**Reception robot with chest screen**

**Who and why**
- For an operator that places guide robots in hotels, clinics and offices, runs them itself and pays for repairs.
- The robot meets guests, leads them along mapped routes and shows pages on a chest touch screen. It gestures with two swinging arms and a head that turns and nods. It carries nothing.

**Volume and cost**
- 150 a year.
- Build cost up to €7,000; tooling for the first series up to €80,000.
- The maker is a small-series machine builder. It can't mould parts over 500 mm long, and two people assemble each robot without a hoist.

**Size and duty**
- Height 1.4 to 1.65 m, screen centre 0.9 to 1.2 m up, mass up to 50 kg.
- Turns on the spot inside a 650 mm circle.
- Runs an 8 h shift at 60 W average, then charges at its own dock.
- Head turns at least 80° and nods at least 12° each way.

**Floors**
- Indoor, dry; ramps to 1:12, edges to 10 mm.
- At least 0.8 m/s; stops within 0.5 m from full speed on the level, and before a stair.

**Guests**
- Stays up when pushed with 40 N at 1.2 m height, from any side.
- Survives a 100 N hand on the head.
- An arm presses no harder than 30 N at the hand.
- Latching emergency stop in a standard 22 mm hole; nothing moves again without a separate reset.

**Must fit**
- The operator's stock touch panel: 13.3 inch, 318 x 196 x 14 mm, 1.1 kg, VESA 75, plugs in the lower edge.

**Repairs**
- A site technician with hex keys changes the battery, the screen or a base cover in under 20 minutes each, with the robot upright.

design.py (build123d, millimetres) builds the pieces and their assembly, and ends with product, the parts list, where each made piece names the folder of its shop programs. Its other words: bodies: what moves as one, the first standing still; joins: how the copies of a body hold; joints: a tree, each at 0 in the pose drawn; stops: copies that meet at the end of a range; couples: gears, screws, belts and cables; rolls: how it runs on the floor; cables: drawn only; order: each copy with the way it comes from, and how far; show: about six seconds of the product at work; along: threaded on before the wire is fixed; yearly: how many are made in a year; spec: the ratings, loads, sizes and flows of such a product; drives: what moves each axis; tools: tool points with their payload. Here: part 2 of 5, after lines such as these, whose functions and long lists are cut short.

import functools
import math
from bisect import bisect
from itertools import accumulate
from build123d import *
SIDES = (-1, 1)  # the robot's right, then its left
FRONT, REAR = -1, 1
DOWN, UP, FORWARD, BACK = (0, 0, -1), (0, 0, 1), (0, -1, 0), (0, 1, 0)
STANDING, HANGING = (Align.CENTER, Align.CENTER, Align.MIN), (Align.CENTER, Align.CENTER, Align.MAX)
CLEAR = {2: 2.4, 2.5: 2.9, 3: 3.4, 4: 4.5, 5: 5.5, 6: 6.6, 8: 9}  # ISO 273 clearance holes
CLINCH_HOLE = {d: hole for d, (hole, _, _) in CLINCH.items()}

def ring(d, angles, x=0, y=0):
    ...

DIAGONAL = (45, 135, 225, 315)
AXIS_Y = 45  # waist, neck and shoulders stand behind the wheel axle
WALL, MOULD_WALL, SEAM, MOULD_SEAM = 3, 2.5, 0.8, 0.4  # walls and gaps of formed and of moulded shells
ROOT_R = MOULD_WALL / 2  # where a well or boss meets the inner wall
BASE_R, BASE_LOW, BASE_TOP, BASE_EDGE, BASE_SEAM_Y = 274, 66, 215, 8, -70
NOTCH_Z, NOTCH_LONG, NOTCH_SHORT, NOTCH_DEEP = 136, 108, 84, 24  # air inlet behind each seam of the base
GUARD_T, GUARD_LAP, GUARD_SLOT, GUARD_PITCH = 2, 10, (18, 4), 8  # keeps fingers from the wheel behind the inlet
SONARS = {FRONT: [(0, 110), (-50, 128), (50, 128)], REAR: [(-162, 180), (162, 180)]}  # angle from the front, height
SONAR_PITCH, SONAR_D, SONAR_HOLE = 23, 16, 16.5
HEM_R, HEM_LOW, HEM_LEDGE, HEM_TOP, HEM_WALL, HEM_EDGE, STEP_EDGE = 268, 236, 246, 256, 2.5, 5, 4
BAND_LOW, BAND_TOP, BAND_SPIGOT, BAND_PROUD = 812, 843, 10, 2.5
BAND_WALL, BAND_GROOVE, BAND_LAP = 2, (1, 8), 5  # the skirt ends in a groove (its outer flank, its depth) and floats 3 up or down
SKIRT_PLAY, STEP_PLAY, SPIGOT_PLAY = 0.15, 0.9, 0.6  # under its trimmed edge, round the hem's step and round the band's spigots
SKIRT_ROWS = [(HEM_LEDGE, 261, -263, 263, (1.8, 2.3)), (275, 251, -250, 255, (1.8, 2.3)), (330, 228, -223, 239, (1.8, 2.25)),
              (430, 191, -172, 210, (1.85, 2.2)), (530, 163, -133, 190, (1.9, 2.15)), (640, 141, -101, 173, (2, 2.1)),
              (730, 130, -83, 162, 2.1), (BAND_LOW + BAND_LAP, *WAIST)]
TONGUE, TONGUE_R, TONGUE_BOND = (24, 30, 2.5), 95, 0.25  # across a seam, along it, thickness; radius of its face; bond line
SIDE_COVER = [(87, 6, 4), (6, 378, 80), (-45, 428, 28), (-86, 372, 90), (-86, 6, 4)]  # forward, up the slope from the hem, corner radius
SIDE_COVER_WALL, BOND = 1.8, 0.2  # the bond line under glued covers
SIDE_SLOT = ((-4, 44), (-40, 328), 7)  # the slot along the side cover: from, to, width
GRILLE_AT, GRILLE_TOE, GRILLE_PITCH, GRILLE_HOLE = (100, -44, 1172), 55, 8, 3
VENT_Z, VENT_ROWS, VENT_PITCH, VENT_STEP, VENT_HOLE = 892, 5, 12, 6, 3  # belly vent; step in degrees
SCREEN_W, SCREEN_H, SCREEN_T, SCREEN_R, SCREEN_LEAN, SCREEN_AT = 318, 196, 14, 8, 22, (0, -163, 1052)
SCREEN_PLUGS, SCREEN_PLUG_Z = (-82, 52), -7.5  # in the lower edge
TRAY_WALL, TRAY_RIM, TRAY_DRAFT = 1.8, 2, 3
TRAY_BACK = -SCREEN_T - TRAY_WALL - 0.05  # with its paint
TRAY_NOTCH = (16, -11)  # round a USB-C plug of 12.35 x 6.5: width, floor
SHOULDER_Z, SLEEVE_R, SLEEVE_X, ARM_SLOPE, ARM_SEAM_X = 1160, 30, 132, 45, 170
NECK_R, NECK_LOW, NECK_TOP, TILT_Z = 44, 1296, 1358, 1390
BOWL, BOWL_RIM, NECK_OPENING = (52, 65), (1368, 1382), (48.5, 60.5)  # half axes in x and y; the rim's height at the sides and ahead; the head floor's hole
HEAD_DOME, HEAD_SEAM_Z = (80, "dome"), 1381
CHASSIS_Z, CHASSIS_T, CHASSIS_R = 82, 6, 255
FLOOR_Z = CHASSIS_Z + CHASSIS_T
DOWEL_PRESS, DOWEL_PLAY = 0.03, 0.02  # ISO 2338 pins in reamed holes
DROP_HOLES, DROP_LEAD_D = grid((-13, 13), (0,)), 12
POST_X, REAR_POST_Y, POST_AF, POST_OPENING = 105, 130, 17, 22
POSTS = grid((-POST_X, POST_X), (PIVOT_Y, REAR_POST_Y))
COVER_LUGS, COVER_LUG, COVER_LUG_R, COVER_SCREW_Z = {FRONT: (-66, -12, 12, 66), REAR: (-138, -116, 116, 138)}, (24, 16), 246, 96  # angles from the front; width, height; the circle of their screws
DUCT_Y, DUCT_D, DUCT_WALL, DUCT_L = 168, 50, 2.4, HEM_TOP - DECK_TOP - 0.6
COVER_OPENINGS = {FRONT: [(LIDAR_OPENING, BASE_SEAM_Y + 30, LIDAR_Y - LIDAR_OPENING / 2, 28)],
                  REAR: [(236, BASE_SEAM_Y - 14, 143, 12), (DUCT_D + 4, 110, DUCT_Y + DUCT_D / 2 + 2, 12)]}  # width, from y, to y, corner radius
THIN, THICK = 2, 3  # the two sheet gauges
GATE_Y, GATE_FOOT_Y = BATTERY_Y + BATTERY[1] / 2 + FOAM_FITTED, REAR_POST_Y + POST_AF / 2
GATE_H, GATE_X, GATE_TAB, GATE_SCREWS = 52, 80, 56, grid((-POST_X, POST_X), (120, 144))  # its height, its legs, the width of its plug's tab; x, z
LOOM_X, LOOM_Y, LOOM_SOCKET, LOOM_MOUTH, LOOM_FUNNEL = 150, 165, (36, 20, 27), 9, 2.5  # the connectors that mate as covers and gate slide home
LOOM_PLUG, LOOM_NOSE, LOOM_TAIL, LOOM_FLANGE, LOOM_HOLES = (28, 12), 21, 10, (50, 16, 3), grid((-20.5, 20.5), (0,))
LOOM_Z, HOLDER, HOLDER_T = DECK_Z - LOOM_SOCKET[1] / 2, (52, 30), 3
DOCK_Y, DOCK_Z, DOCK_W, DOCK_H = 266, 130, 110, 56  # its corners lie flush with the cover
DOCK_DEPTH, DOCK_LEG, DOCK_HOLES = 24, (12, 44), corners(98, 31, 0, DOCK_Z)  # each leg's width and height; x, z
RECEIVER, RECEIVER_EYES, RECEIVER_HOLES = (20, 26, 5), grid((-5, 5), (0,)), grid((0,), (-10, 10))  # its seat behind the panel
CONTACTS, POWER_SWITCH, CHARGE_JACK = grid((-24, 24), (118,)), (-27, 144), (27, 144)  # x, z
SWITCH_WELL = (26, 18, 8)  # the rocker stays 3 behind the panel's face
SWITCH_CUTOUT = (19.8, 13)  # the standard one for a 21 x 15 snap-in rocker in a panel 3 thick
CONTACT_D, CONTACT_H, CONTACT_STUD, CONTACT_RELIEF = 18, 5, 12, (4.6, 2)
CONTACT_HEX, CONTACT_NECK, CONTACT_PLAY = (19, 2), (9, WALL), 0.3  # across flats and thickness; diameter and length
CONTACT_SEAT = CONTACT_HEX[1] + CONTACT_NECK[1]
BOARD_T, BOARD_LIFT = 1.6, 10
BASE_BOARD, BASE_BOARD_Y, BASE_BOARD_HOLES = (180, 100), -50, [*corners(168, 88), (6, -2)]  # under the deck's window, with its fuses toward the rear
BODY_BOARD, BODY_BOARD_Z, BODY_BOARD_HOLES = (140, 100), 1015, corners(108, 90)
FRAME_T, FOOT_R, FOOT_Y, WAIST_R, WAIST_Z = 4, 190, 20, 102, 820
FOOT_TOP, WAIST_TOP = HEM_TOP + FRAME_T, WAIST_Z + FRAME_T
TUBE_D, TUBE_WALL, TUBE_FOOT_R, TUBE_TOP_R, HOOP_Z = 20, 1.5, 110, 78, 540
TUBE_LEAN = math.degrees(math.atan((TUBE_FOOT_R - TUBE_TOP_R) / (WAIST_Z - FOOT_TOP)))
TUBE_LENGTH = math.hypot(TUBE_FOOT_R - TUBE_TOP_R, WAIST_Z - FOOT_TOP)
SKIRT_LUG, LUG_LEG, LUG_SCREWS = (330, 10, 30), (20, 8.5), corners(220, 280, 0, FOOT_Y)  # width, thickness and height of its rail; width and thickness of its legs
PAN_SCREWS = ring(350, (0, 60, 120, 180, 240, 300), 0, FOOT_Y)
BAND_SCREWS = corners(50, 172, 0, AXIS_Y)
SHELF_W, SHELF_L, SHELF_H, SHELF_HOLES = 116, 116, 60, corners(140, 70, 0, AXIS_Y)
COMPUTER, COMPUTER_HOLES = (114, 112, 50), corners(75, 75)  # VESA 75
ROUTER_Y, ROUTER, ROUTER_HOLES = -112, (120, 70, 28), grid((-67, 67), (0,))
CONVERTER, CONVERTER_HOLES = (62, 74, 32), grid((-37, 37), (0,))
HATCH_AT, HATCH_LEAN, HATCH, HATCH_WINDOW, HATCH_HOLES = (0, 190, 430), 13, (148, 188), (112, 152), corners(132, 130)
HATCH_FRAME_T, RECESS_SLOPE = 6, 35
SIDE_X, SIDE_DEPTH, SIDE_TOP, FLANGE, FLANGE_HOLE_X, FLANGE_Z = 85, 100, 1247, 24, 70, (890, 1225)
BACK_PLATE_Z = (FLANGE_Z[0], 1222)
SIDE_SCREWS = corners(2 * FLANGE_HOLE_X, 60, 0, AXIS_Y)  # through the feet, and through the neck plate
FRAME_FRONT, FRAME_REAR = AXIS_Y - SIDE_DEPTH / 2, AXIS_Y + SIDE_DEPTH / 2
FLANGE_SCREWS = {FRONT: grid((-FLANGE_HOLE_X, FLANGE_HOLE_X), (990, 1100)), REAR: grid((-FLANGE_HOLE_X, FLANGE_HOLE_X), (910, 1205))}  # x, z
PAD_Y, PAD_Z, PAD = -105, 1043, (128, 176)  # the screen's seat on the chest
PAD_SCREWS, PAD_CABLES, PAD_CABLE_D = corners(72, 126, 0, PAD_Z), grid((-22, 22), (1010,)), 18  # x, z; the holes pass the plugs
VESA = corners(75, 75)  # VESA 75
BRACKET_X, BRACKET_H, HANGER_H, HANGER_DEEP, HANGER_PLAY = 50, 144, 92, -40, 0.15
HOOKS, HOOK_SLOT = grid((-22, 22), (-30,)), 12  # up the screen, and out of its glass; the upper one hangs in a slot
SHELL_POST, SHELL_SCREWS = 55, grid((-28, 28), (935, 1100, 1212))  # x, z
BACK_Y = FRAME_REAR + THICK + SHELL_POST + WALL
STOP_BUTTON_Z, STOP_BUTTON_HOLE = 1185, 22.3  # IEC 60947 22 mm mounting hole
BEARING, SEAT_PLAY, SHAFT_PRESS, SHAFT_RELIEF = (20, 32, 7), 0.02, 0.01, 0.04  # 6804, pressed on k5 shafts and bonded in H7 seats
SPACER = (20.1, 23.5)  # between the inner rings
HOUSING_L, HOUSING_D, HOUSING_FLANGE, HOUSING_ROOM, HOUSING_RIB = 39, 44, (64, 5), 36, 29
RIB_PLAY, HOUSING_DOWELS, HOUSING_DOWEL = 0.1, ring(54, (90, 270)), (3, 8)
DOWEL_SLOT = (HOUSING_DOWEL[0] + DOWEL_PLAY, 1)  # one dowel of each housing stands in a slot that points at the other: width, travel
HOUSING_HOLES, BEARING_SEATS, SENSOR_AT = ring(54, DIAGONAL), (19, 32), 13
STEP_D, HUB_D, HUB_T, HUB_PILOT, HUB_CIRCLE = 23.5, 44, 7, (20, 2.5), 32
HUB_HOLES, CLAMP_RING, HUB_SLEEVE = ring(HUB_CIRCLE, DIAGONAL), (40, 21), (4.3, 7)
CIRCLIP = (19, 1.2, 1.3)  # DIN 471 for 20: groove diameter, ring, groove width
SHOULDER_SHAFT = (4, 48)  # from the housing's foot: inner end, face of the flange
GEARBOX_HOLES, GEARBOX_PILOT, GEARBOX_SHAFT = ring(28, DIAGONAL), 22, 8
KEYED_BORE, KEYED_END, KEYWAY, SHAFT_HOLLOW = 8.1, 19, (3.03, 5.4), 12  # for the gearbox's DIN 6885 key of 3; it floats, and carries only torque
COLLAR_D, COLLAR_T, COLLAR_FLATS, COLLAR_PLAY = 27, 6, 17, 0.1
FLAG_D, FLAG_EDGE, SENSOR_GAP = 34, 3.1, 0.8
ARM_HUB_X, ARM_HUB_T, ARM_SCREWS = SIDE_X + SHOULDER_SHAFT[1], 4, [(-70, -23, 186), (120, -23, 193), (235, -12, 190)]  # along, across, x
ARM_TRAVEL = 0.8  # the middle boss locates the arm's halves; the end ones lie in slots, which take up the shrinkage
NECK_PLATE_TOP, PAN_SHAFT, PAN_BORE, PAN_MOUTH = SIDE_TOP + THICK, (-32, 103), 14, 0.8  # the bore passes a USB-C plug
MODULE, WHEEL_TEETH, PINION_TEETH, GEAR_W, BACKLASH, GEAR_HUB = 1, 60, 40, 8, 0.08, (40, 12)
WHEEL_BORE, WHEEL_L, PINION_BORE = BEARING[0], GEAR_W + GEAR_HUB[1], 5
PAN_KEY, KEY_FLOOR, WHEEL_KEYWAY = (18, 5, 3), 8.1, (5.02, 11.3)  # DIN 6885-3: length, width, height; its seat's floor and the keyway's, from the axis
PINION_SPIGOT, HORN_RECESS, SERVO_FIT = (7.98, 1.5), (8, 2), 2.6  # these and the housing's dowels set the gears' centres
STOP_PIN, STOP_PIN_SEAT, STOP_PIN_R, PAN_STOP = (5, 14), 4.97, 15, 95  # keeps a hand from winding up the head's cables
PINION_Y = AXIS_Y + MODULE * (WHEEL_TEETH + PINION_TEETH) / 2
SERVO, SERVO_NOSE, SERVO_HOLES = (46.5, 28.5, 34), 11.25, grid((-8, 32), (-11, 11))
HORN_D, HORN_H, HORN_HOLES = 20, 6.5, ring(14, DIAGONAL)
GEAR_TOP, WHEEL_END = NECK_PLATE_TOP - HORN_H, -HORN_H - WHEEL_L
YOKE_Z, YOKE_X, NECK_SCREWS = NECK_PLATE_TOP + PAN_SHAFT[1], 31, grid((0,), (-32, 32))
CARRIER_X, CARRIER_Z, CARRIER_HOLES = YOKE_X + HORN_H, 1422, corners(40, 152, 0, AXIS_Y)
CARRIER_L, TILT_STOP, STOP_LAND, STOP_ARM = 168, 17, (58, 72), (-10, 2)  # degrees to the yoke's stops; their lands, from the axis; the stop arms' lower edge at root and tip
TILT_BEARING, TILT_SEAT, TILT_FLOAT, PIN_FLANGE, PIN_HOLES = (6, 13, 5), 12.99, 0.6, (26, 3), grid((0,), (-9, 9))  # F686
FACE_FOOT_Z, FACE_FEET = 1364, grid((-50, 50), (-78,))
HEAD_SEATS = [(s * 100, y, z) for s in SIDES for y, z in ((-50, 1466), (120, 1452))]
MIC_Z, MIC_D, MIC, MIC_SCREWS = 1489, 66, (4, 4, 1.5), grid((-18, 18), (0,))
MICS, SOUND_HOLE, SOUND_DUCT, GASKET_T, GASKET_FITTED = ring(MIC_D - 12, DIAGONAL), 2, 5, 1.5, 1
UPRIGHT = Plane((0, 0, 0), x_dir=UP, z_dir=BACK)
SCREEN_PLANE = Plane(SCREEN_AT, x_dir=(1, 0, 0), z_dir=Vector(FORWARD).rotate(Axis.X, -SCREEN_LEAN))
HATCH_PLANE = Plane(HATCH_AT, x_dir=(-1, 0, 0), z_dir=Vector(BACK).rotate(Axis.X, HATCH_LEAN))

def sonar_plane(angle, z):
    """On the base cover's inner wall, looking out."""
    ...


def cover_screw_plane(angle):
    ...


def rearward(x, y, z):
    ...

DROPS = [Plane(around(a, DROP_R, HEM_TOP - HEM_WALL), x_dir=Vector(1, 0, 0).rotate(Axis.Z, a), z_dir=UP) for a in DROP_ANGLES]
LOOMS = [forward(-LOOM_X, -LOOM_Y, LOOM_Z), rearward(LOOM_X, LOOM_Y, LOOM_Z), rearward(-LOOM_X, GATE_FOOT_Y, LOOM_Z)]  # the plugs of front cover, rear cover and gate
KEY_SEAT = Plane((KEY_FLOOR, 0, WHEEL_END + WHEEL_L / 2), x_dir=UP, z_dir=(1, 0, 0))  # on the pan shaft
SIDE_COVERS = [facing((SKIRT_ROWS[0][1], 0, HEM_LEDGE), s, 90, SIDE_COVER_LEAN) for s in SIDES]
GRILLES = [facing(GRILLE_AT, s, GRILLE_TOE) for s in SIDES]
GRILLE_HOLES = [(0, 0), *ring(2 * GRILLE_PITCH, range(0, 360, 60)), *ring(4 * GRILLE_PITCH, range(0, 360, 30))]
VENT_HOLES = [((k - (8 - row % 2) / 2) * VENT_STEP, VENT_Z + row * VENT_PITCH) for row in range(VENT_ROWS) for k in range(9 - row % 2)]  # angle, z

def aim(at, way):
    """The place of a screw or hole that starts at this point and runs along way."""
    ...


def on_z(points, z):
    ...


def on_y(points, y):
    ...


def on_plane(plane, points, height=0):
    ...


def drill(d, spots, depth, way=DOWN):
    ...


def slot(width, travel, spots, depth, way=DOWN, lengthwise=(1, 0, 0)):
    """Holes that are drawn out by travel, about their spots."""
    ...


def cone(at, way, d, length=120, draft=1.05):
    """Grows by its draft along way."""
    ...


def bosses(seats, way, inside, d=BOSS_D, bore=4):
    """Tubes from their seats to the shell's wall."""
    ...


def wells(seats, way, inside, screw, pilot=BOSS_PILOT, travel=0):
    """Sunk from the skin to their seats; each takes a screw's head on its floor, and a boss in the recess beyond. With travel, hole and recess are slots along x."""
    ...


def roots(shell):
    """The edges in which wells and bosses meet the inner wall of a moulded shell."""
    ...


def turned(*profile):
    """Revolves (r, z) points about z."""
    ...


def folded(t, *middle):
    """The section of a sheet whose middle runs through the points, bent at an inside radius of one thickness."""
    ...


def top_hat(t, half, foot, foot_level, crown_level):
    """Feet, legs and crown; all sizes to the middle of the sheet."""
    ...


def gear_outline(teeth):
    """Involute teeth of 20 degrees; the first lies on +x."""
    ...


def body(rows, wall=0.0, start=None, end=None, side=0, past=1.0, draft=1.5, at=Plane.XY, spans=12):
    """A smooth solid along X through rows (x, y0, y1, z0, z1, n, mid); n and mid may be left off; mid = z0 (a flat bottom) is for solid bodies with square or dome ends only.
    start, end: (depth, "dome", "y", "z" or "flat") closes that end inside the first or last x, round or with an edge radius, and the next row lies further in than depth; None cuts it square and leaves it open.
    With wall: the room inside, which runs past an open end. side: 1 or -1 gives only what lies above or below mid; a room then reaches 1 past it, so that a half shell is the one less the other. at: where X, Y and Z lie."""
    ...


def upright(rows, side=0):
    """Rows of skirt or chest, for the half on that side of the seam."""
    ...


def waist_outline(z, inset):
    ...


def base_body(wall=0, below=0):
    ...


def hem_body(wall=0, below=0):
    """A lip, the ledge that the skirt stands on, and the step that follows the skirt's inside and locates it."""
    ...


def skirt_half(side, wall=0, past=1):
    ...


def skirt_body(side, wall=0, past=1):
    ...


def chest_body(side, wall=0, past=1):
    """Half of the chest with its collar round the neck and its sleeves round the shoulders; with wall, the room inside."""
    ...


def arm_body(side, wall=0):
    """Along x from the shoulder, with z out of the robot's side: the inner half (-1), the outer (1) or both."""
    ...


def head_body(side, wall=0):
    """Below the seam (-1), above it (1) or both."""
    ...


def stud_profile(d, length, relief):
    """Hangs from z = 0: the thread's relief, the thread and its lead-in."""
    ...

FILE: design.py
def make_battery_gate():
    """Screwed to the rear posts from behind, it presses the battery against its stop. It carries the dock panel and, on a tab, the plug for the panel's leads."""
    low, high, top = DOCK_Z - GATE_H / 2, DOCK_Z + GATE_H / 2, LOOM_Z + LOOM_FLANGE[1] / 2
    outer, inner = (s * GATE_TAB / 2 - LOOM_X for s in SIDES)
    with BuildPart() as part:
        extrude(Plane.XY.offset(DOCK_Z) * top_hat(THIN, GATE_X, POST_X + 10, GATE_FOOT_Y + THIN / 2, GATE_Y + THIN / 2), GATE_H / 2, both=True)
        with BuildSketch(Plane.XZ.offset(-GATE_FOOT_Y)) as tab:
            Polygon((-POST_X, low), (-POST_X, high), (inner, high), (inner, top), (outer, top), (outer, low), align=None)
            fillet([v for v in tab.vertices() if v.X < -POST_X - 1], 4)
            with Locations((-LOOM_X, top)):
                RectangleRounded(LOOM_PLUG[0] + 1, LOOM_FLANGE[1] + LOOM_PLUG[1] + 1, 1, mode=Mode.SUBTRACT)
        extrude(amount=-THIN)
        drill(CLEAR[5], on_y(GATE_SCREWS, GATE_FOOT_Y), THIN, BACK)
        drill(3, on_plane(LOOMS[2], LOOM_HOLES), THIN, BACK)
        drill(CLEAR[4], on_y(DOCK_HOLES, GATE_Y), THIN, BACK)
    return part.part


def make_plug_holder():
    """Bonded inside the rear cover; the front cover's is the same, turned round. Its legs hold the plug in line with the cover's way."""
    from_top = (Align.CENTER, Align.MAX, Align.MIN)
    top = LOOMS[1].location * Pos(0, LOOM_FLANGE[1] / 2)
    with BuildPart() as part:
        with Locations(top):
            Box(*HOLDER, BASE_R, align=from_top)
        add(base_body(WALL + BOND + HOLDER_T), mode=Mode.SUBTRACT)
        with Locations(*[top * Pos(x, 0) for x, _ in LOOM_HOLES]):
            Box(HOLDER[0] - 2 * LOOM_HOLES[1][0], LOOM_FLANGE[1], BASE_R, align=from_top)
        add(base_body(WALL + BOND), mode=Mode.INTERSECT)
        drill(2.3, on_plane(LOOMS[1], LOOM_HOLES), 9, BACK)
    return part.part


def cover_opening(width, start, end, radius):
    with BuildSketch(Plane.XY.offset(BASE_TOP)) as opening:
        with Locations((0, (start + end) / 2)):
            RectangleRounded(width, abs(end - start), radius)
    return opening.sketch


def base_cover(side):
    """Its top is open toward the seam, so that it slides off the deck, lidar, posts and duct with the body in place."""
    with BuildPart() as part:
        add(base_body())
        add(base_body(WALL, 1), mode=Mode.SUBTRACT)
        for sizes in COVER_OPENINGS[side]:
            extrude(cover_opening(*sizes), WALL, DOWN, mode=Mode.SUBTRACT)
        split(bisect_by=Plane((0, BASE_SEAM_Y + side * SEAM / 2, 0), z_dir=(0, side, 0)))
        for plane in (sonar_plane(*sonar) for sonar in SONARS[side]):
            drill(SONAR_HOLE, on_plane(plane, [(s * SONAR_PITCH / 2, 0) for s in SIDES], 6), 12, -plane.z_dir)
    return part.part


def make_base_front_cover():
    return base_cover(FRONT)


def cover_lug(gap):
    """Lies on the chassis plate at the front, with a lip on its rim, and is screwed from below."""
    width, high = COVER_LUG
    with BuildPart() as part:
        with Locations((0, 8 - COVER_LUG_R, CHASSIS_Z)):
            Box(width, 40, CHASSIS_T + high, align=(Align.CENTER, Align.MAX, Align.MIN))
        add(base_body(WALL + gap), mode=Mode.INTERSECT)
        drill(2 * CHASSIS_R + 0.6, [(0, 0, FLOOR_Z)], CHASSIS_T)
        drill(5, [(0, -COVER_LUG_R, FLOOR_Z)], 10, UP)
    return part.part


def make_front_cover_lug():
    """Bonded inside the front cover, which shows no screws."""
    return cover_lug(BOND)


def make_rear_cover_lug():
    """Stays on the chassis; the rear cover is screwed to it from outside."""
    plane = cover_screw_plane(0)
    with BuildPart() as part:
        add(cover_lug(0))
        drill(5, [plane.origin], WALL + 9, -plane.z_dir)
    return part.part


def air_inlet():
    with BuildSketch(Plane.YZ) as notch:
        Polygon(*[(BASE_SEAM_Y + dy, NOTCH_Z + dz / 2) for dy, dz in ((0, -NOTCH_LONG), (NOTCH_DEEP, -NOTCH_SHORT), (NOTCH_DEEP, NOTCH_SHORT), (0, NOTCH_LONG))], align=None)
        fillet(notch.vertices().group_by(Axis.X)[-1], 6)
    return notch.sketch


def dock_window():
    with BuildSketch(Plane.XZ.offset(-BASE_R - 1)) as window:
        with Locations((0, DOCK_Z)):
            RectangleRounded(DOCK_W + 2, DOCK_H + 2, 7)
    return window.sketch


def make_base_rear_cover():
    with BuildPart() as part:
        add(base_cover(REAR))
        extrude(air_inlet(), BASE_R, both=True, mode=Mode.SUBTRACT)
        extrude(dock_window(), 25, mode=Mode.SUBTRACT)
        for plane in map(cover_screw_plane, COVER_LUGS[REAR]):
            drill(CLEAR[4], [plane.offset(1).origin], WALL + 2, -plane.z_dir)
    return part.part


@functools.cache
def make_right_inlet_guard():
    """Bonded behind the air inlet; it laps behind the front cover, and keeps the seam flush."""
    start = BASE_SEAM_Y + SEAM / 2
    with BuildPart() as part:
        with BuildSketch(Plane.YZ):
            with Locations((start + NOTCH_DEEP / 2, NOTCH_Z)):
                Rectangle(NOTCH_DEEP + 2 * GUARD_LAP, NOTCH_LONG + 2 * GUARD_LAP)
                with GridLocations(0, GUARD_PITCH, 1, NOTCH_SHORT // GUARD_PITCH + 1):
                    SlotOverall(*GUARD_SLOT, mode=Mode.SUBTRACT)
        extrude(amount=-BASE_R)
        add(base_body(WALL + BOND), mode=Mode.INTERSECT)
        add(base_body(WALL + BOND + GUARD_T), mode=Mode.SUBTRACT)
    return part.part


def make_left_inlet_guard():
    return mirrored(make_right_inlet_guard())


def make_sonar_holder():
    """Bonded inside the base cover, which it faces along +z."""
    plane = sonar_plane(*SONARS[FRONT][0])
    with BuildPart() as part:
        with Locations((0, 0, -10.5)):
            Box(52, 30, 14, align=STANDING)
        add(plane.location.inverse() * base_body(WALL + BOND), mode=Mode.INTERSECT)
        drill(SONAR_HOLE, [(s * SONAR_PITCH / 2, 0, -10.5) for s in SIDES], 14, UP)
        drill(1.7, [(s * 20, s * 10, -10.5) for s in SIDES], 6.5, UP)
    return part.part


def make_dock_panel():
    """Its thick side walls run on as legs, which take the docking bumps to the gate. The power switch lies in a well."""
    (leg_w, leg_h), seat, (well_w, well_h, well_deep) = DOCK_LEG, DOCK_Y - WALL - RECEIVER[2], SWITCH_WELL
    with BuildPart() as part:
        with BuildSketch(Plane.XZ.offset(-DOCK_Y)):
            with Locations((0, DOCK_Z)):
                RectangleRounded(DOCK_W, DOCK_H, 6)
        extrude(amount=DOCK_DEPTH)
        with BuildSketch(Plane.XZ.offset(WALL - DOCK_Y)):
            with Locations((0, DOCK_Z)):
                RectangleRounded(DOCK_W - 2 * leg_w, DOCK_H - 2 * WALL, 3)
        extrude(amount=DOCK_DEPTH, mode=Mode.SUBTRACT)
        with BuildSketch(*[Plane.YZ.offset(s * (DOCK_W - leg_w) / 2) for s in SIDES]):
            with Locations((GATE_Y + THIN, DOCK_Z)):
                Rectangle(DOCK_Y - DOCK_DEPTH - GATE_Y - THIN, leg_h, align=(Align.MIN, Align.CENTER))
        extrude(amount=leg_w / 2, both=True)
        with Locations(rearward(0, seat, DOCK_Z)):
            Box(*RECEIVER, align=STANDING)
        with Locations(SWITCH_SEAT.offset(-WALL)):
            Box(well_w + 2 * WALL, well_h + 2 * WALL, well_deep, align=STANDING)
        with Locations(SWITCH_SEAT):
            Box(*SWITCH_WELL, align=STANDING, mode=Mode.SUBTRACT)
            Box(*SWITCH_CUTOUT, WALL, align=HANGING, mode=Mode.SUBTRACT)
        with Locations(*CONTACT_PLANES):
            Cylinder(CONTACT_HEX[0] / 2 + WALL, CONTACT_SEAT, align=HANGING)
            Cylinder((CONTACT_NECK[0] + CONTACT_PLAY) / 2, CONTACT_SEAT, align=HANGING, mode=Mode.SUBTRACT)
        with BuildSketch(*CONTACT_PLANES):
            RegularPolygon((CONTACT_HEX[0] + CONTACT_PLAY) / 2, 6, major_radius=False)
        extrude(amount=-CONTACT_HEX[1], mode=Mode.SUBTRACT)
        drill(5, on_y(DOCK_HOLES, GATE_Y + THIN), 10, BACK)
        drill(8.2, on_y([CHARGE_JACK], DOCK_Y), WALL, FORWARD)
        drill(5.4, [(x, seat, DOCK_Z + z) for x, z in RECEIVER_EYES], RECEIVER[2] + WALL, BACK)
        drill(1.7, [(x, seat, DOCK_Z + z) for x, z in RECEIVER_HOLES], 6.5, BACK)
    return part.part


def make_dock_contact():
    """A nickel-plated button on an M6 stud, with its shoulder in z = 0. Its hexagon lies in a pocket of the panel against turning.
    The nut clamps spring washer, ring lug and a brass washer against that shoulder: no plastic lies in the stack."""
    (neck_d, neck_l), r, top = CONTACT_NECK, CONTACT_D / 2, CONTACT_SEAT + CONTACT_H
    with BuildPart() as part:
        turned((0, top), (r - 1, top), (r, top - 1), (r, neck_l), (neck_d / 2, neck_l), (neck_d / 2, 0), *stud_profile(6, CONTACT_STUD, CONTACT_RELIEF))
        hexagon(CONTACT_HEX[0], neck_l, CONTACT_SEAT)
    return part.part


def make_cable_duct():
    with BuildPart() as part:
        Cylinder(DUCT_D / 2, DUCT_L, align=STANDING)
        drill(DUCT_D - 2 * DUCT_WALL, [(0, 0, 0)], DUCT_L, UP)
    return part.part


def bare_board(size, holes):
    with BuildPart() as part:
        with BuildSketch():
            RectangleRounded(*size, 3)
        extrude(amount=BOARD_T)
        drill(3.2, on_z(holes, BOARD_T), BOARD_T)
    return part.part


def make_base_board():
    return bare_board(BASE_BOARD, BASE_BOARD_HOLES)


def make_body_board():
    return bare_board(BODY_BOARD, BODY_BOARD_HOLES)


# ---- Lower frame and skirt

def make_hem_pan():
    with BuildPart() as part:
        add(hem_body())
        add(hem_body(HEM_WALL, 1), mode=Mode.SUBTRACT)
        drill(POST_OPENING, on_z(POSTS, HEM_TOP), HEM_WALL)
        drill(DUCT_D + 1, [(0, DUCT_Y, HEM_TOP)], HEM_WALL)
        drill(CLEAR[4], on_z(PAN_SCREWS, HEM_TOP), HEM_WALL)
        for plane in DROPS:
            drill(CLEAR[3], on_plane(plane, DROP_HOLES), HEM_WALL, UP)
            drill(DROP_LEAD_D, [plane.origin], HEM_WALL, UP)
    return part.part


def make_foot_plate():
    with BuildPart() as part:
        with BuildSketch():
            with Locations((0, FOOT_Y)):
                Circle(FOOT_R)
            with Locations(*[(s * 132, 38) for s in SIDES]):
                RectangleRounded(56, 120, 16, mode=Mode.SUBTRACT)
            with Locations((0, -35)):
                RectangleRounded(100, 56, 16, mode=Mode.SUBTRACT)
        extrude(amount=FRAME_T)
        through = lambda d, points: drill(d, on_z(points, FRAME_T), FRAME_T)
        through(CLEAR[8], POSTS)
        through(DUCT_D - 2 * DUCT_WALL, [(0, DUCT_Y)])
        through(7, ring(2 * TUBE_FOOT_R, DIAGONAL, 0, AXIS_Y))  # the tubes vent and drain here
        through(4, PAN_SCREWS + LUG_SCREWS + SHELF_HOLES + [(x, ROUTER_Y + y) for x, y in ROUTER_HOLES] + [(x, AXIS_Y + y) for x, y in CONVERTER_HOLES])
    return part.part


def make_frame_tube():
    """Along z from its foot; both ends are mitred by its lean."""
    mitre = Vector(UP).rotate(Axis.Y, TUBE_LEAN)
    with BuildPart() as part:
        with BuildSketch(Plane.XY.offset(-5)):
            Circle(TUBE_D / 2)
            Circle(TUBE_D / 2 - TUBE_WALL, mode=Mode.SUBTRACT)
        extrude(amount=TUBE_LENGTH + 10)
        split(bisect_by=Plane((0, 0, 0), z_dir=mitre))
        split(bisect_by=Plane((0, 0, TUBE_LENGTH), z_dir=-mitre))
    return part.part


def tube_radius(z):
    return TUBE_FOOT_R - (z - FOOT_TOP) * math.tan(math.radians(TUBE_LEAN))


def make_frame_hoop():
    """Slides down the four tubes until its notches seat on them, and braces them."""
    r = tube_radius(HOOP_Z)
    with BuildPart() as part:
        with BuildSketch():
            Circle(r + 24)
            Circle(r, mode=Mode.SUBTRACT)
            with Locations(*ring(2 * r, DIAGONAL)):
                Circle(TUBE_D / 2 + 0.2, mode=Mode.SUBTRACT)
        extrude(amount=FRAME_T)
    return part.part


def make_waist_plate():
    with BuildPart() as part:
        with BuildSketch():
            with Locations((0, AXIS_Y)):
                Circle(WAIST_R)
                RectangleRounded(70, 130, 25, mode=Mode.SUBTRACT)
        extrude(amount=FRAME_T)
        drill(CLINCH_HOLE[5], on_z(SIDE_SCREWS, FRAME_T), FRAME_T)
        drill(4, on_z(BAND_SCREWS, FRAME_T), FRAME_T)
    return part.part


def make_computer_shelf():
    with BuildPart() as part:
        extrude(Plane.XZ * top_hat(THIN, SHELF_W / 2 - THIN / 2, 78, THIN / 2, SHELF_H - THIN / 2), SHELF_L / 2, both=True)
        drill(CLEAR[4], on_z([(x, y - AXIS_Y) for x, y in SHELF_HOLES], THIN), THIN)
        drill(CLEAR[4], on_z(COMPUTER_HOLES, SHELF_H), THIN)
        drill(50, [(0, 0, SHELF_H)], THIN)
    return part.part


def make_skirt_front():
    with BuildPart() as part:
        add(skirt_body(FRONT))
        add(skirt_body(FRONT, WALL), mode=Mode.SUBTRACT)
    return part.part


def hatch_window():
    """Seen from behind, the way that the router cuts it."""
    with BuildSketch(Plane.XZ.offset(-BASE_R)) as window:
        with Locations((0, HATCH_AT[2])):
            RectangleRounded(*HATCH_WINDOW, 12)
    return window.sketch


def make_skirt_rear():
    with BuildPart() as part:
        add(skirt_body(REAR))
        add(skirt_body(REAR, WALL), mode=Mode.SUBTRACT)
        extrude(hatch_window(), BASE_R - AXIS_Y, mode=Mode.SUBTRACT)
        drill(CLEAR[4], on_plane(HATCH_PLANE, HATCH_HOLES), WALL, -HATCH_PLANE.z_dir)
        for plane in SKIRT_SEATS:
            drill(CLEAR[4], [plane.offset(1).origin], WALL + 2, -plane.z_dir)
    return part.part


def skirt_lug(side, gap):
    """A rail along the foot of that half of the skirt, on two legs that are screwed to the foot plate."""
    (width, thick, high), (leg_w, leg_t) = SKIRT_LUG, LUG_LEG
    screws, outward = [p for p in LUG_SCREWS if (p[1] - AXIS_Y) * side > 0], (Align.CENTER, Align.MIN if side == REAR else Align.MAX, Align.MIN)
    with BuildPart() as part:
        with Locations((0, AXIS_Y + side * thick, FOOT_TOP)):
            Box(width, 2 * BASE_R, high, align=outward)
        add(skirt_half(side, WALL + gap + thick), mode=Mode.SUBTRACT)
        with Locations(*[(x, y - side * leg_w / 2, FOOT_TOP) for x, y in screws]):
            Box(leg_w, BASE_R, leg_t, align=outward)
        add(skirt_half(side, WALL + gap), mode=Mode.INTERSECT)
        drill(CLEAR[4], on_z(screws, FOOT_TOP), leg_t, UP)
    return part.part


def make_front_skirt_lug():
    """The skirt's front half is bonded to it where it stands, located by the hem's step."""
    return skirt_lug(FRONT, BOND)


def make_rear_skirt_lug():
    """The skirt's rear half is screwed to it from outside."""
    with BuildPart() as part:
        add(skirt_lug(REAR, 0))
        for plane in SKIRT_SEATS:
            drill(5, [plane.origin], WALL + 7.5, -plane.z_dir)
    return part.part


def make_seam_tongue():
    """Bonded behind one half of skirt or chest, it laps behind the other; they alternate, so that neither half can step in or out."""
    across, along, thick = TONGUE
    with BuildPart() as part:
        with BuildSketch(Plane.XZ) as section_:
            with Locations((0, -TONGUE_BOND - TONGUE_R)):
                Circle(TONGUE_R)
                Circle(TONGUE_R - thick, mode=Mode.SUBTRACT)
            Rectangle(across, 4 * thick, mode=Mode.INTERSECT)
            chamfer(section_.vertices().group_by(Axis.Y)[-1], 1)
        extrude(amount=along / 2, both=True)
    return part.part


def make_hatch():
    with BuildPart() as part:
        with BuildSketch():
            RectangleRounded(*HATCH, 10)
            with GridLocations(0, 14, 1, 9):
                SlotOverall(90, 5, mode=Mode.SUBTRACT)
        extrude(amount=WALL)
        drill(CLEAR[4], on_z(HATCH_HOLES, WALL), WALL)
    return part.part


def make_hatch_frame():
    """Bonded behind the skirt, to take the hatch's inserts."""
    with BuildPart() as part:
        with BuildSketch():
            RectangleRounded(*HATCH, 10)
            RectangleRounded(HATCH_WINDOW[0] + 2, HATCH_WINDOW[1] + 8, 12, mode=Mode.SUBTRACT)
        extrude(amount=HATCH_FRAME_T)
        drill(5, on_z(HATCH_HOLES, 0), HATCH_FRAME_T, UP)
    return part.part


def over_skirt(height, past=1):
    """In the right side cover's frame."""
    return SIDE_COVERS[0].to_local_coords(body(upright(SKIRT_ROWS), -height, past=past, at=UPRIGHT))


def side_cover_outline():
    with BuildSketch() as outline:
        Polygon(*[(x, y) for x, y, _ in SIDE_COVER], align=None)
        for x, y, r in SIDE_COVER:
            fillet(outline.vertices().sort_by_distance((x, y, 0))[0], r)
        SlotArc(Edge.make_line(*SIDE_SLOT[:2]), SIDE_SLOT[2], mode=Mode.SUBTRACT)
    return outline.sketch


@functools.cache
def make_right_side_cover():
    """Bonded to the skirt's front half; it laps over the rear half, which springs out from under it."""
    with BuildPart() as part:
        extrude(side_cover_outline(), 60, both=True)
        add(over_skirt(BOND + SIDE_COVER_WALL), mode=Mode.INTERSECT)
        add(over_skirt(BOND), mode=Mode.SUBTRACT)
    return part.part


def mirrored(shape, about=Plane.YZ):
    with BuildPart() as part:
        add(shape)
        mirror(about=about, mode=Mode.REPLACE)
    return part.part


def make_left_side_cover():
    return mirrored(make_right_side_cover())


def make_waist_band():
    """Its groove holds the skirt's halves together and leaves them free in height; its upper spigot locates the chest."""
    (flank, deep), spigot = BAND_GROOVE, WALL + SPIGOT_PLAY
    layer = lambda inset, low, top, mode=Mode.ADD: extrude(waist_outline(low, inset), top - low, UP, mode=mode)
    with BuildPart() as part:
        layer(-BAND_PROUD, BAND_LOW, BAND_TOP)
        layer(-flank, BAND_LOW, BAND_LOW + deep, Mode.SUBTRACT)
        layer(spigot, BAND_LOW - BAND_SPIGOT, BAND_TOP + BAND_SPIGOT)
        layer(spigot + BAND_WALL, BAND_LOW - BAND_SPIGOT, BAND_TOP + BAND_SPIGOT, Mode.SUBTRACT)
        layer(BAND_WALL - BAND_PROUD, BAND_LOW + deep + BAND_WALL, BAND_TOP - BAND_WALL, Mode.SUBTRACT)
        with BuildSketch(Plane.XY.offset(WAIST_TOP)):
            add(waist_outline(0, BAND_WALL / 2 - BAND_PROUD))
            with Locations((0, AXIS_Y)):
                RectangleRounded(280, 152, 10, mode=Mode.SUBTRACT)
        extrude(amount=5, dir=UP)
        drill(CLEAR[4], on_z(BAND_SCREWS, WAIST_TOP), 5, UP)
    return part.part


# ---- Chest

def make_side_plate():
    """The left one as it stands, about the body's axis; the right one is the same, turned round."""
    web, tip, half, flat = SIDE_X - THICK / 2, SIDE_X - FLANGE, SIDE_DEPTH / 2 - THICK / 2, SIDE_DEPTH / 2 - 2 * THICK
    low, top = WAIST_TOP + THICK / 2, SIDE_TOP - THICK / 2
    with BuildPart() as part:
        extrude(Plane.XZ * folded(THICK, (tip, low), (web, low), (web, top), (tip, top)), flat, both=True)
        extrude(Plane.XY.offset(FLANGE_Z[0]) * folded(THICK, (tip, -half), (web, -half), (web, half), (tip, half)), FLANGE_Z[1] - FLANGE_Z[0], UP)
        with BuildSketch(Plane.YZ.offset(SIDE_X)):
            with Locations((0, 940), (0, 1055)):
                RectangleRounded(48, 85, 14)
        extrude(amount=-THICK, mode=Mode.SUBTRACT)
        across = lambda d, points: drill(d, [(SIDE_X, y, SHOULDER_Z + z) for y, z in points], THICK, (-1, 0, 0))
        across(GEARBOX_PILOT, [(0, 0)])
        across(3.2, GEARBOX_HOLES)
        across(CLINCH_HOLE[4], HOUSING_HOLES)
        located, sliding = [(y, z) for z, y in HOUSING_DOWELS]
        across(HOUSING_DOWEL[0] + DOWEL_PLAY, [located])
        slot(*DOWEL_SLOT, [(SIDE_X, sliding[0], SHOULDER_Z + sliding[1])], THICK, (-1, 0, 0), BACK)
        screws = [(x, y - AXIS_Y) for x, y in SIDE_SCREWS if x > 0]
        drill(CLEAR[5], on_z(screws, WAIST_TOP), THICK, UP)
        drill(CLINCH_HOLE[4], on_z(screws, SIDE_TOP), THICK)
        for s in SIDES:
            drill(CLINCH_HOLE[4], on_y({p for p in FLANGE_SCREWS[FRONT] + FLANGE_SCREWS[REAR] if p[0] > 0}, s * SIDE_DEPTH / 2), THICK, (0, -s, 0))
    return part.part

def make_neck_plate():
    with BuildPart() as part:
        with BuildSketch() as outline:
            with Locations((0, AXIS_Y)):
                Rectangle(2 * SIDE_X - 8, SIDE_DEPTH - 12)
            with Locations((12, PINION_Y)):
                Rectangle(64, 40)
            fillet(outline.vertices(), 6)
            SlotArc(Edge.make_circle(STOP_PIN_R, Plane((0, AXIS_Y, 0)), 90 - PAN_STOP, 90 + PAN_STOP), STOP_PIN[0] + 1, mode=Mode.SUBTRACT)  # the stop pin's way
        extrude(amount=THICK)
        through = lambda d, points: drill(d, on_z(points, THICK), THICK)
        through(BEARING[0] + 5, [(0, AXIS_Y)])
        through(HORN_D + 1, [(0, PINION_Y)])
        through(SERVO_FIT, [(x, PINION_Y + y) for x, y in SERVO_HOLES])
        through(CLEAR[4], SIDE_SCREWS)
        through(CLINCH_HOLE[4], [(x, AXIS_Y + y) for x, y in HOUSING_HOLES])
        located, sliding = [(x, AXIS_Y + y) for y, x in HOUSING_DOWELS]
        through(HOUSING_DOWEL[0] + DOWEL_PLAY, [located])
        slot(*DOWEL_SLOT, on_z([sliding], THICK), THICK)
    return part.part


def make_screen_plate():
    """Reaches from the side plates to the inside of the chest's pad."""
    with BuildPart() as part:
        extrude(Plane.XY.offset(PAD_Z) * top_hat(THICK, 52, SIDE_X - 3, FRAME_FRONT - THICK / 2, PAD_Y + WALL + THICK / 2), 74, both=True)
        drill(CLEAR[4], on_y(FLANGE_SCREWS[FRONT], FRAME_FRONT), THICK, FORWARD)
        drill(CLINCH_HOLE[4], on_y(PAD_SCREWS, PAD_Y + WALL), THICK, BACK)
        drill(PAD_CABLE_D, on_y(PAD_CABLES, PAD_Y + WALL), THICK, BACK)
    return part.part


def make_back_plate():
    """Lies in xy, with y for the height. Its upper standoffs back the chest beside the stop button."""
    with BuildPart() as part:
        with BuildSketch():
            with Locations((0, sum(BACK_PLATE_Z) / 2)):
                RectangleRounded(2 * SIDE_X - 8, BACK_PLATE_Z[1] - BACK_PLATE_Z[0], 6)
            with Locations((0, BODY_BOARD_Z)):
                RectangleRounded(80, 70, 12, mode=Mode.SUBTRACT)
            with Locations((0, SHOULDER_Z)):
                RectangleRounded(120, 84, 12, mode=Mode.SUBTRACT)
            with Locations((0, 1080), (0, 912)):
                SlotOverall(90, 18, mode=Mode.SUBTRACT)
        extrude(amount=THICK)
        drill(CLEAR[4], on_z(FLANGE_SCREWS[REAR], THICK), THICK)
        drill(CLINCH_HOLE[4], on_z(SHELL_SCREWS, THICK), THICK)
        drill(3, on_z([(x, BODY_BOARD_Z + y) for x, y in BODY_BOARD_HOLES], THICK), THICK)
    return part.part


def make_chest_front():
    with BuildPart() as part:
        add(chest_body(FRONT))
        add(chest_body(FRONT, WALL), mode=Mode.SUBTRACT)
        drill(CLEAR[4], on_y(PAD_SCREWS, PAD_Y), WALL, BACK)
        drill(PAD_CABLE_D, on_y(PAD_CABLES, PAD_Y), WALL, BACK)
        for plane in GRILLES:
            drill(GRILLE_HOLE, on_plane(plane, GRILLE_HOLES, 8), 20, -plane.z_dir)
        with Locations(*[aim(*vent_hole(*hole)) for hole in VENT_HOLES]):
            Cylinder(VENT_HOLE / 2, 20, align=HANGING, mode=Mode.SUBTRACT)
    return part.part


def vent_hole(angle, z):
    """Its start outside the belly, and its way in."""
    way = Vector(BACK).rotate(Axis.Z, angle)
    return Vector(0, AXIS_Y, z) - way * 130, way


def make_chest_rear():
    with BuildPart() as part:
        add(chest_body(REAR))
        add(chest_body(REAR, WALL), mode=Mode.SUBTRACT)
        drill(CLEAR[4], on_y(SHELL_SCREWS, BACK_Y), WALL, FORWARD)
        drill(STOP_BUTTON_HOLE, [(0, BACK_Y, STOP_BUTTON_Z)], WALL, FORWARD)
    return part.part


@functools.cache
def make_right_speaker_cup():
    """Bonded behind the grille."""
    plane = GRILLES[0]
    with BuildPart() as part:
        with BuildSketch(plane.offset(-16)):
            SlotOverall(56, 43)
            Circle(18.5, mode=Mode.SUBTRACT)
        extrude(amount=24)
        add(chest_body(FRONT, WALL + 0.2), mode=Mode.INTERSECT)
        drill(1.7, on_plane(plane, [(s * 23.5, 0) for s in SIDES], -16), 6.5, plane.z_dir)
    return part.part


def make_left_speaker_cup():
    return mirrored(make_right_speaker_cup())


@functools.cache
def tray_body(wall=0, past=0):
    """In the screen's frame: the glass lies in z = 0 and looks along +z."""
    grow = 0.6 + TRAY_WALL - wall + (past - TRAY_RIM) * math.tan(math.radians(TRAY_DRAFT))
    with BuildPart() as part:
        with BuildSketch(Plane.XY.offset(past - TRAY_RIM)):
            RectangleRounded(SCREEN_W + 2 * grow, SCREEN_H + 2 * grow, SCREEN_R + grow)
        extrude(amount=TRAY_RIM - past - SCREEN_T - TRAY_WALL + wall, taper=TRAY_DRAFT)
        fillet(part.faces().sort_by(Axis.Z)[0].edges(), 2 + TRAY_WALL - wall)
    return part.part


def make_screen_tray():
    with BuildPart() as part:
        add(tray_body())
        add(tray_body(TRAY_WALL, 1), mode=Mode.SUBTRACT)
        drill(CLEAR[4], on_z(VESA, -SCREEN_T), TRAY_WALL)
        with Locations(*[(x, -SCREEN_H / 2, TRAY_NOTCH[1]) for x in SCREEN_PLUGS]):
            Box(TRAY_NOTCH[0], 8, SCREEN_T, align=STANDING, mode=Mode.SUBTRACT)
    return part.part


def make_screen_bracket():
    """A channel that is screwed from the front through the chest's pad; its cheeks follow the screen's lean."""
    leg, web, lip, (low, top) = BRACKET_X - HANGER_PLAY - THIN / 2, PAD_Y - THIN / 2, PAD_Y - 11, (PAD_Z + s * BRACKET_H / 2 for s in SIDES)
    nose = [(p.Y, p.Z) for p in on_plane(SCREEN_PLANE, [(0, v + math.copysign(12, v)) for v, _ in HOOKS], HOOKS[0][1] + 8)]
    with BuildPart() as part:
        extrude(Plane.XY.offset(PAD_Z) * folded(THIN, (-leg, SCREEN_AT[1]), (-leg, web), (leg, web), (leg, SCREEN_AT[1])), BRACKET_H / 2, both=True)
        with BuildSketch(Plane.YZ):
            Polygon((PAD_Y, low), (PAD_Y, top), (lip, top), *nose[::-1], (lip, low), align=None)
        extrude(amount=BRACKET_X, both=True, mode=Mode.INTERSECT)
        with BuildSketch(Plane.XZ.offset(-PAD_Y)):
            with Locations((0, PAD_CABLES[0][1] + 30)):
                RectangleRounded(72, 90, 10)
        extrude(amount=THIN, mode=Mode.SUBTRACT)
        drill(CLEAR[4], on_y(PAD_SCREWS, PAD_Y), THIN, FORWARD)
        drill(CLINCH_HOLE[4], hook_spots(BRACKET_X), 2 * BRACKET_X, (-1, 0, 0))
    return part.part


def hook_spots(x):
    return [SCREEN_PLANE.from_local_coords((x, v, w)) for v, w in HOOKS]


def make_screen_hanger():
    """In the screen's frame. A VESA 75 channel that hooks over the bracket's upper screws, and is then screwed from both sides."""
    leg, web, (lower, upper) = BRACKET_X + THIN / 2, TRAY_BACK - THIN / 2, HOOKS
    with BuildPart() as part:
        extrude(Plane.XZ * folded(THIN, (-leg, HANGER_DEEP), (-leg, web), (leg, web), (leg, HANGER_DEEP)), HANGER_H / 2, both=True)
        with BuildSketch(Plane.YZ):
            SlotArc(Edge.make_line(upper, (upper[0] - HOOK_SLOT, upper[1] - HOOK_SLOT)), CLEAR[4])
            with Locations(lower):
                Circle(CLEAR[4] / 2)
        extrude(amount=BRACKET_X + THIN, both=True, mode=Mode.SUBTRACT)
        drill(CLEAR[4], on_z(VESA, TRAY_BACK), THIN)
    return part.part


# ---- Spindles and arms

def make_bearing_housing():
    seat, (flange_d, flange_t), (inner, outer) = (BEARING[1] + SEAT_PLAY) / 2, HOUSING_FLANGE, BEARING_SEATS
    with BuildPart() as part:
        turned((HOUSING_ROOM / 2 + 0.5, 0), (flange_d / 2, 0), (flange_d / 2, flange_t), (HOUSING_D / 2, flange_t), (HOUSING_D / 2, HOUSING_L - 0.5), (HOUSING_D / 2 - 0.5, HOUSING_L),
               (seat + 0.5, HOUSING_L), (seat, HOUSING_L - 0.5), (seat, outer), (HOUSING_RIB / 2, outer), (HOUSING_RIB / 2, inner + BEARING[2] + RIB_PLAY),
               (seat, inner + BEARING[2] + RIB_PLAY), (seat, inner), (HOUSING_ROOM / 2, inner - 2), (HOUSING_ROOM / 2, 0.5))
        drill(CLEAR[4], on_z(HOUSING_HOLES, flange_t), flange_t)
        drill(8, [(HOUSING_D / 2, 0, SENSOR_AT)], 8, (-1, 0, 0))  # M8 x 1 for the home switch
        drill(6, [(-HOUSING_D / 2, 0, SENSOR_AT)], 8, (1, 0, 0))  # M6 for the stop screw
        drill(HOUSING_DOWEL[0] - DOWEL_PRESS, on_z(HOUSING_DOWELS, flange_t), flange_t)
    return part.part


def make_bearing_spacer():
    """Stands between the inner rings, so that no pressing goes through the balls."""
    return make_sleeve(*SPACER, 0, BEARING_SEATS[1] - BEARING_SEATS[0] - BEARING[2])


def spindle_profile(end, face):
    """From the inner end, which the bearings slide over, past the circlip's groove and their seat, to the flange and its pilot."""
    r, slim, clip, (pilot_d, pilot_h) = (BEARING[0] + SHAFT_PRESS) / 2, (BEARING[0] - SHAFT_RELIEF) / 2, BEARING_SEATS[0], HUB_PILOT
    return [(slim - 0.8, end), (slim, end + 0.8), (slim, clip - CIRCLIP[2]), (CIRCLIP[0] / 2, clip - CIRCLIP[2]), (CIRCLIP[0] / 2, clip), (r, clip), (r, HOUSING_L), (STEP_D / 2, HOUSING_L),
            (STEP_D / 2, face - HUB_T), (HUB_D / 2, face - HUB_T), (HUB_D / 2, face), (pilot_d / 2, face), (pilot_d / 2, face + pilot_h - 0.5), (pilot_d / 2 - 0.5, face + pilot_h)]


def make_shoulder_shaft():
    """Keyed to the gearbox; two flats clock the home collar."""
    end, face = SHOULDER_SHAFT
    top = face + HUB_PILOT[1]
    with BuildPart() as part:
        turned((KEYED_BORE / 2, end), *spindle_profile(end, face), (SHAFT_HOLLOW / 2, top), (SHAFT_HOLLOW / 2, KEYED_END), (KEYED_BORE / 2, KEYED_END))
        with Locations((0, 0, end)):
            Box(KEYWAY[1], KEYWAY[0], KEYED_END - end, align=(Align.MIN, Align.CENTER, Align.MIN), mode=Mode.SUBTRACT)
        with Locations(*[(s * (COLLAR_FLATS / 2 + 2), 0, end) for s in SIDES]):
            Box(4, BEARING[0], SENSOR_AT + COLLAR_T / 2 - end, align=STANDING, mode=Mode.SUBTRACT)
        drill(4, on_z(HUB_HOLES, face), HUB_T)
    return part.part


def make_home_collar():
    """Its steel half moon covers the home switch from 11 degrees on, and meets the stop screw before the hand meets the screen."""
    with BuildPart() as part:
        with BuildSketch():
            Circle(FLAG_D / 2)
            with Locations((0, -FLAG_EDGE)):
                Rectangle(FLAG_D, FLAG_D, align=(Align.CENTER, Align.MIN), mode=Mode.SUBTRACT)
            Circle(COLLAR_D / 2)
        extrude(amount=COLLAR_T)
        with BuildSketch():
            Circle((BEARING[0] + COLLAR_PLAY) / 2)
            Rectangle(COLLAR_FLATS + COLLAR_PLAY, FLAG_D, mode=Mode.INTERSECT)
        extrude(amount=COLLAR_T, mode=Mode.SUBTRACT)
        drill(3, [(COLLAR_D / 2, 0, COLLAR_T / 2)], COLLAR_D / 2, (-1, 0, 0))
    return part.part


def make_pan_shaft():
    """The wheel sits on its key, between a spacer and a circlip. Both mouths of the bore are chamfered for the cables."""
    (end, face), bore = PAN_SHAFT, PAN_BORE / 2
    top, groove = face + HUB_PILOT[1], WHEEL_END - CIRCLIP[2]
    with BuildPart() as part:
        turned((bore, end + PAN_MOUTH), (bore + PAN_MOUTH, end), *spindle_profile(end, face), (bore + PAN_MOUTH, top), (bore, top - PAN_MOUTH))
        with BuildSketch(Plane.XY.offset(groove)):
            Circle(BEARING[0])
            Circle(CIRCLIP[0] / 2, mode=Mode.SUBTRACT)
        extrude(amount=CIRCLIP[2], mode=Mode.SUBTRACT)
        with BuildSketch(KEY_SEAT):
            SlotOverall(*PAN_KEY[:2])
        extrude(amount=PAN_KEY[2], mode=Mode.SUBTRACT)
        drill(4, on_z(HUB_HOLES, face), HUB_T)
    return part.part


def make_wheel_spacer():
    """Reaches from the bearings' circlip down to the pan wheel."""
    return make_sleeve(*SPACER, 0, BEARING_SEATS[0] - CIRCLIP[2] + HORN_H)


def make_pan_wheel():
    """The key carries its torque; the set screw bears on the key, and only takes up the play."""
    with BuildPart() as part:
        extrude(gear_outline(WHEEL_TEETH), GEAR_W, DOWN)
        Cylinder(GEAR_HUB[0] / 2, WHEEL_L, align=HANGING)
        drill(WHEEL_BORE, [(0, 0, 0)], WHEEL_L)
        Box(WHEEL_KEYWAY[1], WHEEL_KEYWAY[0], WHEEL_L, align=(Align.MIN, Align.CENTER, Align.MAX), mode=Mode.SUBTRACT)
        drill(STOP_PIN_SEAT, [(-STOP_PIN_R, 0, 0)], WHEEL_L)
        drill(4, [(GEAR_HUB[0] / 2, 0, -GEAR_W - GEAR_HUB[1] / 2)], GEAR_HUB[0] / 2, (-1, 0, 0))
    return part.part


def make_pan_pinion():
    with BuildPart() as part:
        extrude(gear_outline(PINION_TEETH), GEAR_W, UP)
        Cylinder(PINION_SPIGOT[0] / 2, PINION_SPIGOT[1], align=HANGING)
        drill(PINION_BORE, [(0, 0, GEAR_W)], GEAR_W + PINION_SPIGOT[1])
        drill(3.2, on_z(HORN_HOLES, GEAR_W), GEAR_W)
    return part.part


def make_clamp_ring():
    """Screwed down on the hub's steel sleeves, it holds the arm's plastic without squeezing it."""
    with BuildPart() as part:
        with BuildSketch():
            Circle(CLAMP_RING[0] / 2)
            Circle(CLAMP_RING[1] / 2, mode=Mode.SUBTRACT)
        extrude(amount=THIN)
        drill(CLEAR[4], on_z(HUB_HOLES, THIN), THIN)
    return part.part


@functools.cache
def make_right_arm_inner():
    with BuildPart() as part:
        add(arm_body(-1))
        add(arm_body(-1, MOULD_WALL), mode=Mode.SUBTRACT)
        with Locations((0, 0, ARM_HUB_X + 0.5)):
            Cylinder(HUB_D / 2, ARM_HUB_T - 0.5, align=STANDING)
        wells(ARM_SCREWS[1:2], DOWN, arm_body(0, MOULD_WALL / 2), 3)
        wells(ARM_SCREWS[::2], DOWN, arm_body(0, MOULD_WALL / 2), 3, travel=ARM_TRAVEL)
        fillet(roots(part), ROOT_R)
        drill(HUB_PILOT[0] + 0.3, [(0, 0, ARM_HUB_X)], ARM_HUB_T, UP)
        drill(HUB_SLEEVE[1] - 0.04, on_z(ring(HUB_CIRCLE, [a - ARM_SLOPE for a in DIAGONAL]), ARM_HUB_X), ARM_HUB_T, UP)
    return part.part


@functools.cache
def make_right_arm_outer():
    with BuildPart() as part:
        add(arm_body(1))
        add(arm_body(1, MOULD_WALL), mode=Mode.SUBTRACT)
        bosses(ARM_SCREWS, UP, arm_body(1, MOULD_WALL / 2))
    return part.part


def make_left_arm_inner():
    return mirrored(make_right_arm_inner(), Plane.XZ)


def make_left_arm_outer():
    return mirrored(make_right_arm_outer(), Plane.XZ)


# ---- Neck and head

def make_tilt_yoke():
    """Stands on the pan shaft; the servo lies against the +x leg, and the -x leg holds the bearing.
    Both legs have arms ahead and behind, on whose lands the carrier's plate comes to lie flat."""
    leg, axis, stop = YOKE_X + THICK / 2, TILT_Z - YOKE_Z, math.radians(TILT_STOP)
    arm = [(22, STOP_ARM[0]), (STOP_LAND[1], STOP_ARM[1]), *((y, (CARRIER_Z - TILT_Z - y * math.sin(stop)) / math.cos(stop)) for y in STOP_LAND[::-1])]
    with BuildPart() as part:
        extrude(Plane.XZ * folded(THICK, (-leg, axis), (-leg, THICK / 2), (leg, THICK / 2), (leg, axis)), 22, both=True)
        with BuildSketch():
            SlotOverall(78, 20, rotation=90)
        extrude(amount=THICK)
        with BuildSketch(Plane.YZ.offset(YOKE_X)):
            with Locations((8.5, axis)):
                RectangleRounded(61, 35, 4)
        extrude(amount=THICK)
        with BuildSketch(*[Plane.YZ.offset(s * leg) for s in SIDES]) as arms:
            Polygon(*[(s * y, axis + z) for s in (1, -1) for y, z in arm[::s]], align=None)
            fillet([v for v in arms.vertices() if abs(v.X) > STOP_LAND[0] + 1], 2)
        extrude(amount=THICK / 2, both=True)
        drill(HUB_PILOT[0] + 0.3, [(0, 0, THICK)], THICK)
        drill(CLEAR[4], on_z(HUB_HOLES, THICK), THICK)
        drill(CLEAR[3], on_z(NECK_SCREWS, THICK), THICK)
        drill(HORN_D + 1, [(YOKE_X, 0, axis)], THICK, (1, 0, 0))
        drill(CLEAR[2.5], [(YOKE_X, y, axis + z) for y, z in SERVO_HOLES], THICK, (1, 0, 0))
        drill(TILT_SEAT, [(-YOKE_X, 0, axis)], THICK, (-1, 0, 0))
    return part.part


def bowl(wall):
    with BuildPart() as part:
        with BuildSketch(Plane.XY.offset(TILT_Z)):
            Ellipse(BOWL[0] - wall, BOWL[1] - wall)
            split(bisect_by=Plane.XZ)
        revolve(axis=Axis((0, 0, TILT_Z), (1, 0, 0)))
    return part.part


def make_neck_cover():
    """Ends in a bowl about the tilt axis, so that the gap to the head floor stays too narrow for a finger as the head nods."""
    inside, hub, (rim_side, rim_ahead) = NECK_R - MOULD_WALL, HUB_D / 2 + 0.5, BOWL_RIM
    with BuildPart() as part:
        add(bowl(0))
        add(bowl(MOULD_WALL), mode=Mode.SUBTRACT)
        with BuildSketch(Plane.YZ):
            Polygon((-BOWL[1], rim_ahead), (0, rim_side), (BOWL[1], rim_ahead), (BOWL[1] + 9, TILT_Z + 70), (-BOWL[1] - 9, TILT_Z + 70), align=None)
        extrude(amount=BOWL[1], both=True, mode=Mode.SUBTRACT)
        drill(2 * inside + 1, [(0, 0, NECK_TOP)], NECK_TOP - NECK_LOW)
        turned((inside, NECK_LOW), (NECK_R, NECK_LOW), (NECK_R, NECK_TOP), (inside, NECK_TOP), (inside, YOKE_Z), (hub, YOKE_Z), (hub, YOKE_Z - 6), (inside, YOKE_Z - 6))
        drill(4, on_z(NECK_SCREWS, YOKE_Z), 6)
    return part.part


def make_head_carrier():
    """About the tilt axis."""
    leg, top = CARRIER_X + THICK / 2, CARRIER_Z - TILT_Z
    with BuildPart() as part:
        extrude(Plane.XZ * folded(THICK, (-leg, 0), (-leg, top + THICK / 2), (leg, top + THICK / 2), (leg, 0)), 16, both=True)
        with BuildSketch(Plane.XY.offset(top)):
            RectangleRounded(2 * (CARRIER_X - THICK), CARRIER_L, 8)
        extrude(amount=THICK)
        with Locations(*[aim((s * CARRIER_X, 0, 0), (s, 0, 0)) for s in SIDES]):
            Cylinder(16, THICK, align=HANGING)
        drill(CLINCH_HOLE[4], on_z([(x, y - AXIS_Y) for x, y in CARRIER_HOLES], top), THICK, UP)
        drill(CLEAR[3], [(CARRIER_X, y, z) for y, z in HORN_HOLES], THICK, (1, 0, 0))
        drill(8.2, [(-CARRIER_X, 0, 0)], THICK, (-1, 0, 0))
        drill(3, [(-CARRIER_X, y, z) for z, y in PIN_HOLES], THICK, (-1, 0, 0))
    return part.part


def tilt_pin_profile():
    """From the tip to the flange. The shoulder stands off the bearing, so that the bends' scatter puts no thrust on the servo."""
    (flange_d, flange_t), ring_face, r = PIN_FLANGE, YOKE_X + 1 - CARRIER_X, TILT_BEARING[0] / 2 - 0.005
    shoulder, tip = ring_face + TILT_FLOAT, ring_face - TILT_BEARING[2] - 1
    return [(r - 0.6, tip), (r, tip + 0.6), (r, shoulder), (4, shoulder), (4, 0), (flange_d / 2, 0), (flange_d / 2, flange_t)]


def make_tilt_pin():
    """Its flange stands on z = 0, outside the carrier."""
    profile = tilt_pin_profile()
    with BuildPart() as part:
        turned((0, profile[0][1]), *profile, (0, PIN_FLANGE[1]))
        drill(CLEAR[3], on_z(PIN_HOLES, 0), PIN_FLANGE[1], UP)
    return part.part


def make_head_shell():
    inside = head_body(1, MOULD_WALL / 2)
    with BuildPart() as part:
        add(head_body(1))
        add(head_body(1, MOULD_WALL), mode=Mode.SUBTRACT)
        bosses(HEAD_SEATS, UP, inside)
        bosses(on_z([(x, AXIS_Y + y) for x, y in MIC_SCREWS], MIC_Z), UP, inside, 5, 1.7)
        for mouth in DUCT_MOUTHS:
            add(cone(mouth, UP, SOUND_DUCT, 20) & inside)  # each microphone hears through a duct of its own
        drill(SOUND_HOLE, DUCT_MOUTHS, 20, UP)
    return part.part


def make_head_floor():
    inside = head_body(0, MOULD_WALL / 2)
    with BuildPart() as part:
        add(head_body(-1))
        add(head_body(-1, MOULD_WALL), mode=Mode.SUBTRACT)
        with BuildSketch(Plane.XY.offset(HEAD_SEAM_Z)):
            with Locations((0, AXIS_Y)):
                Ellipse(*NECK_OPENING)
        extrude(amount=-40, mode=Mode.SUBTRACT)
        wells(HEAD_SEATS, DOWN, inside, 3)
        wells(on_z(CARRIER_HOLES, CARRIER_Z), DOWN, inside, 4, pilot=0)
        bosses(on_z(FACE_FEET, FACE_FOOT_Z), DOWN, inside)
        fillet(roots(part), ROOT_R)
    return part.part
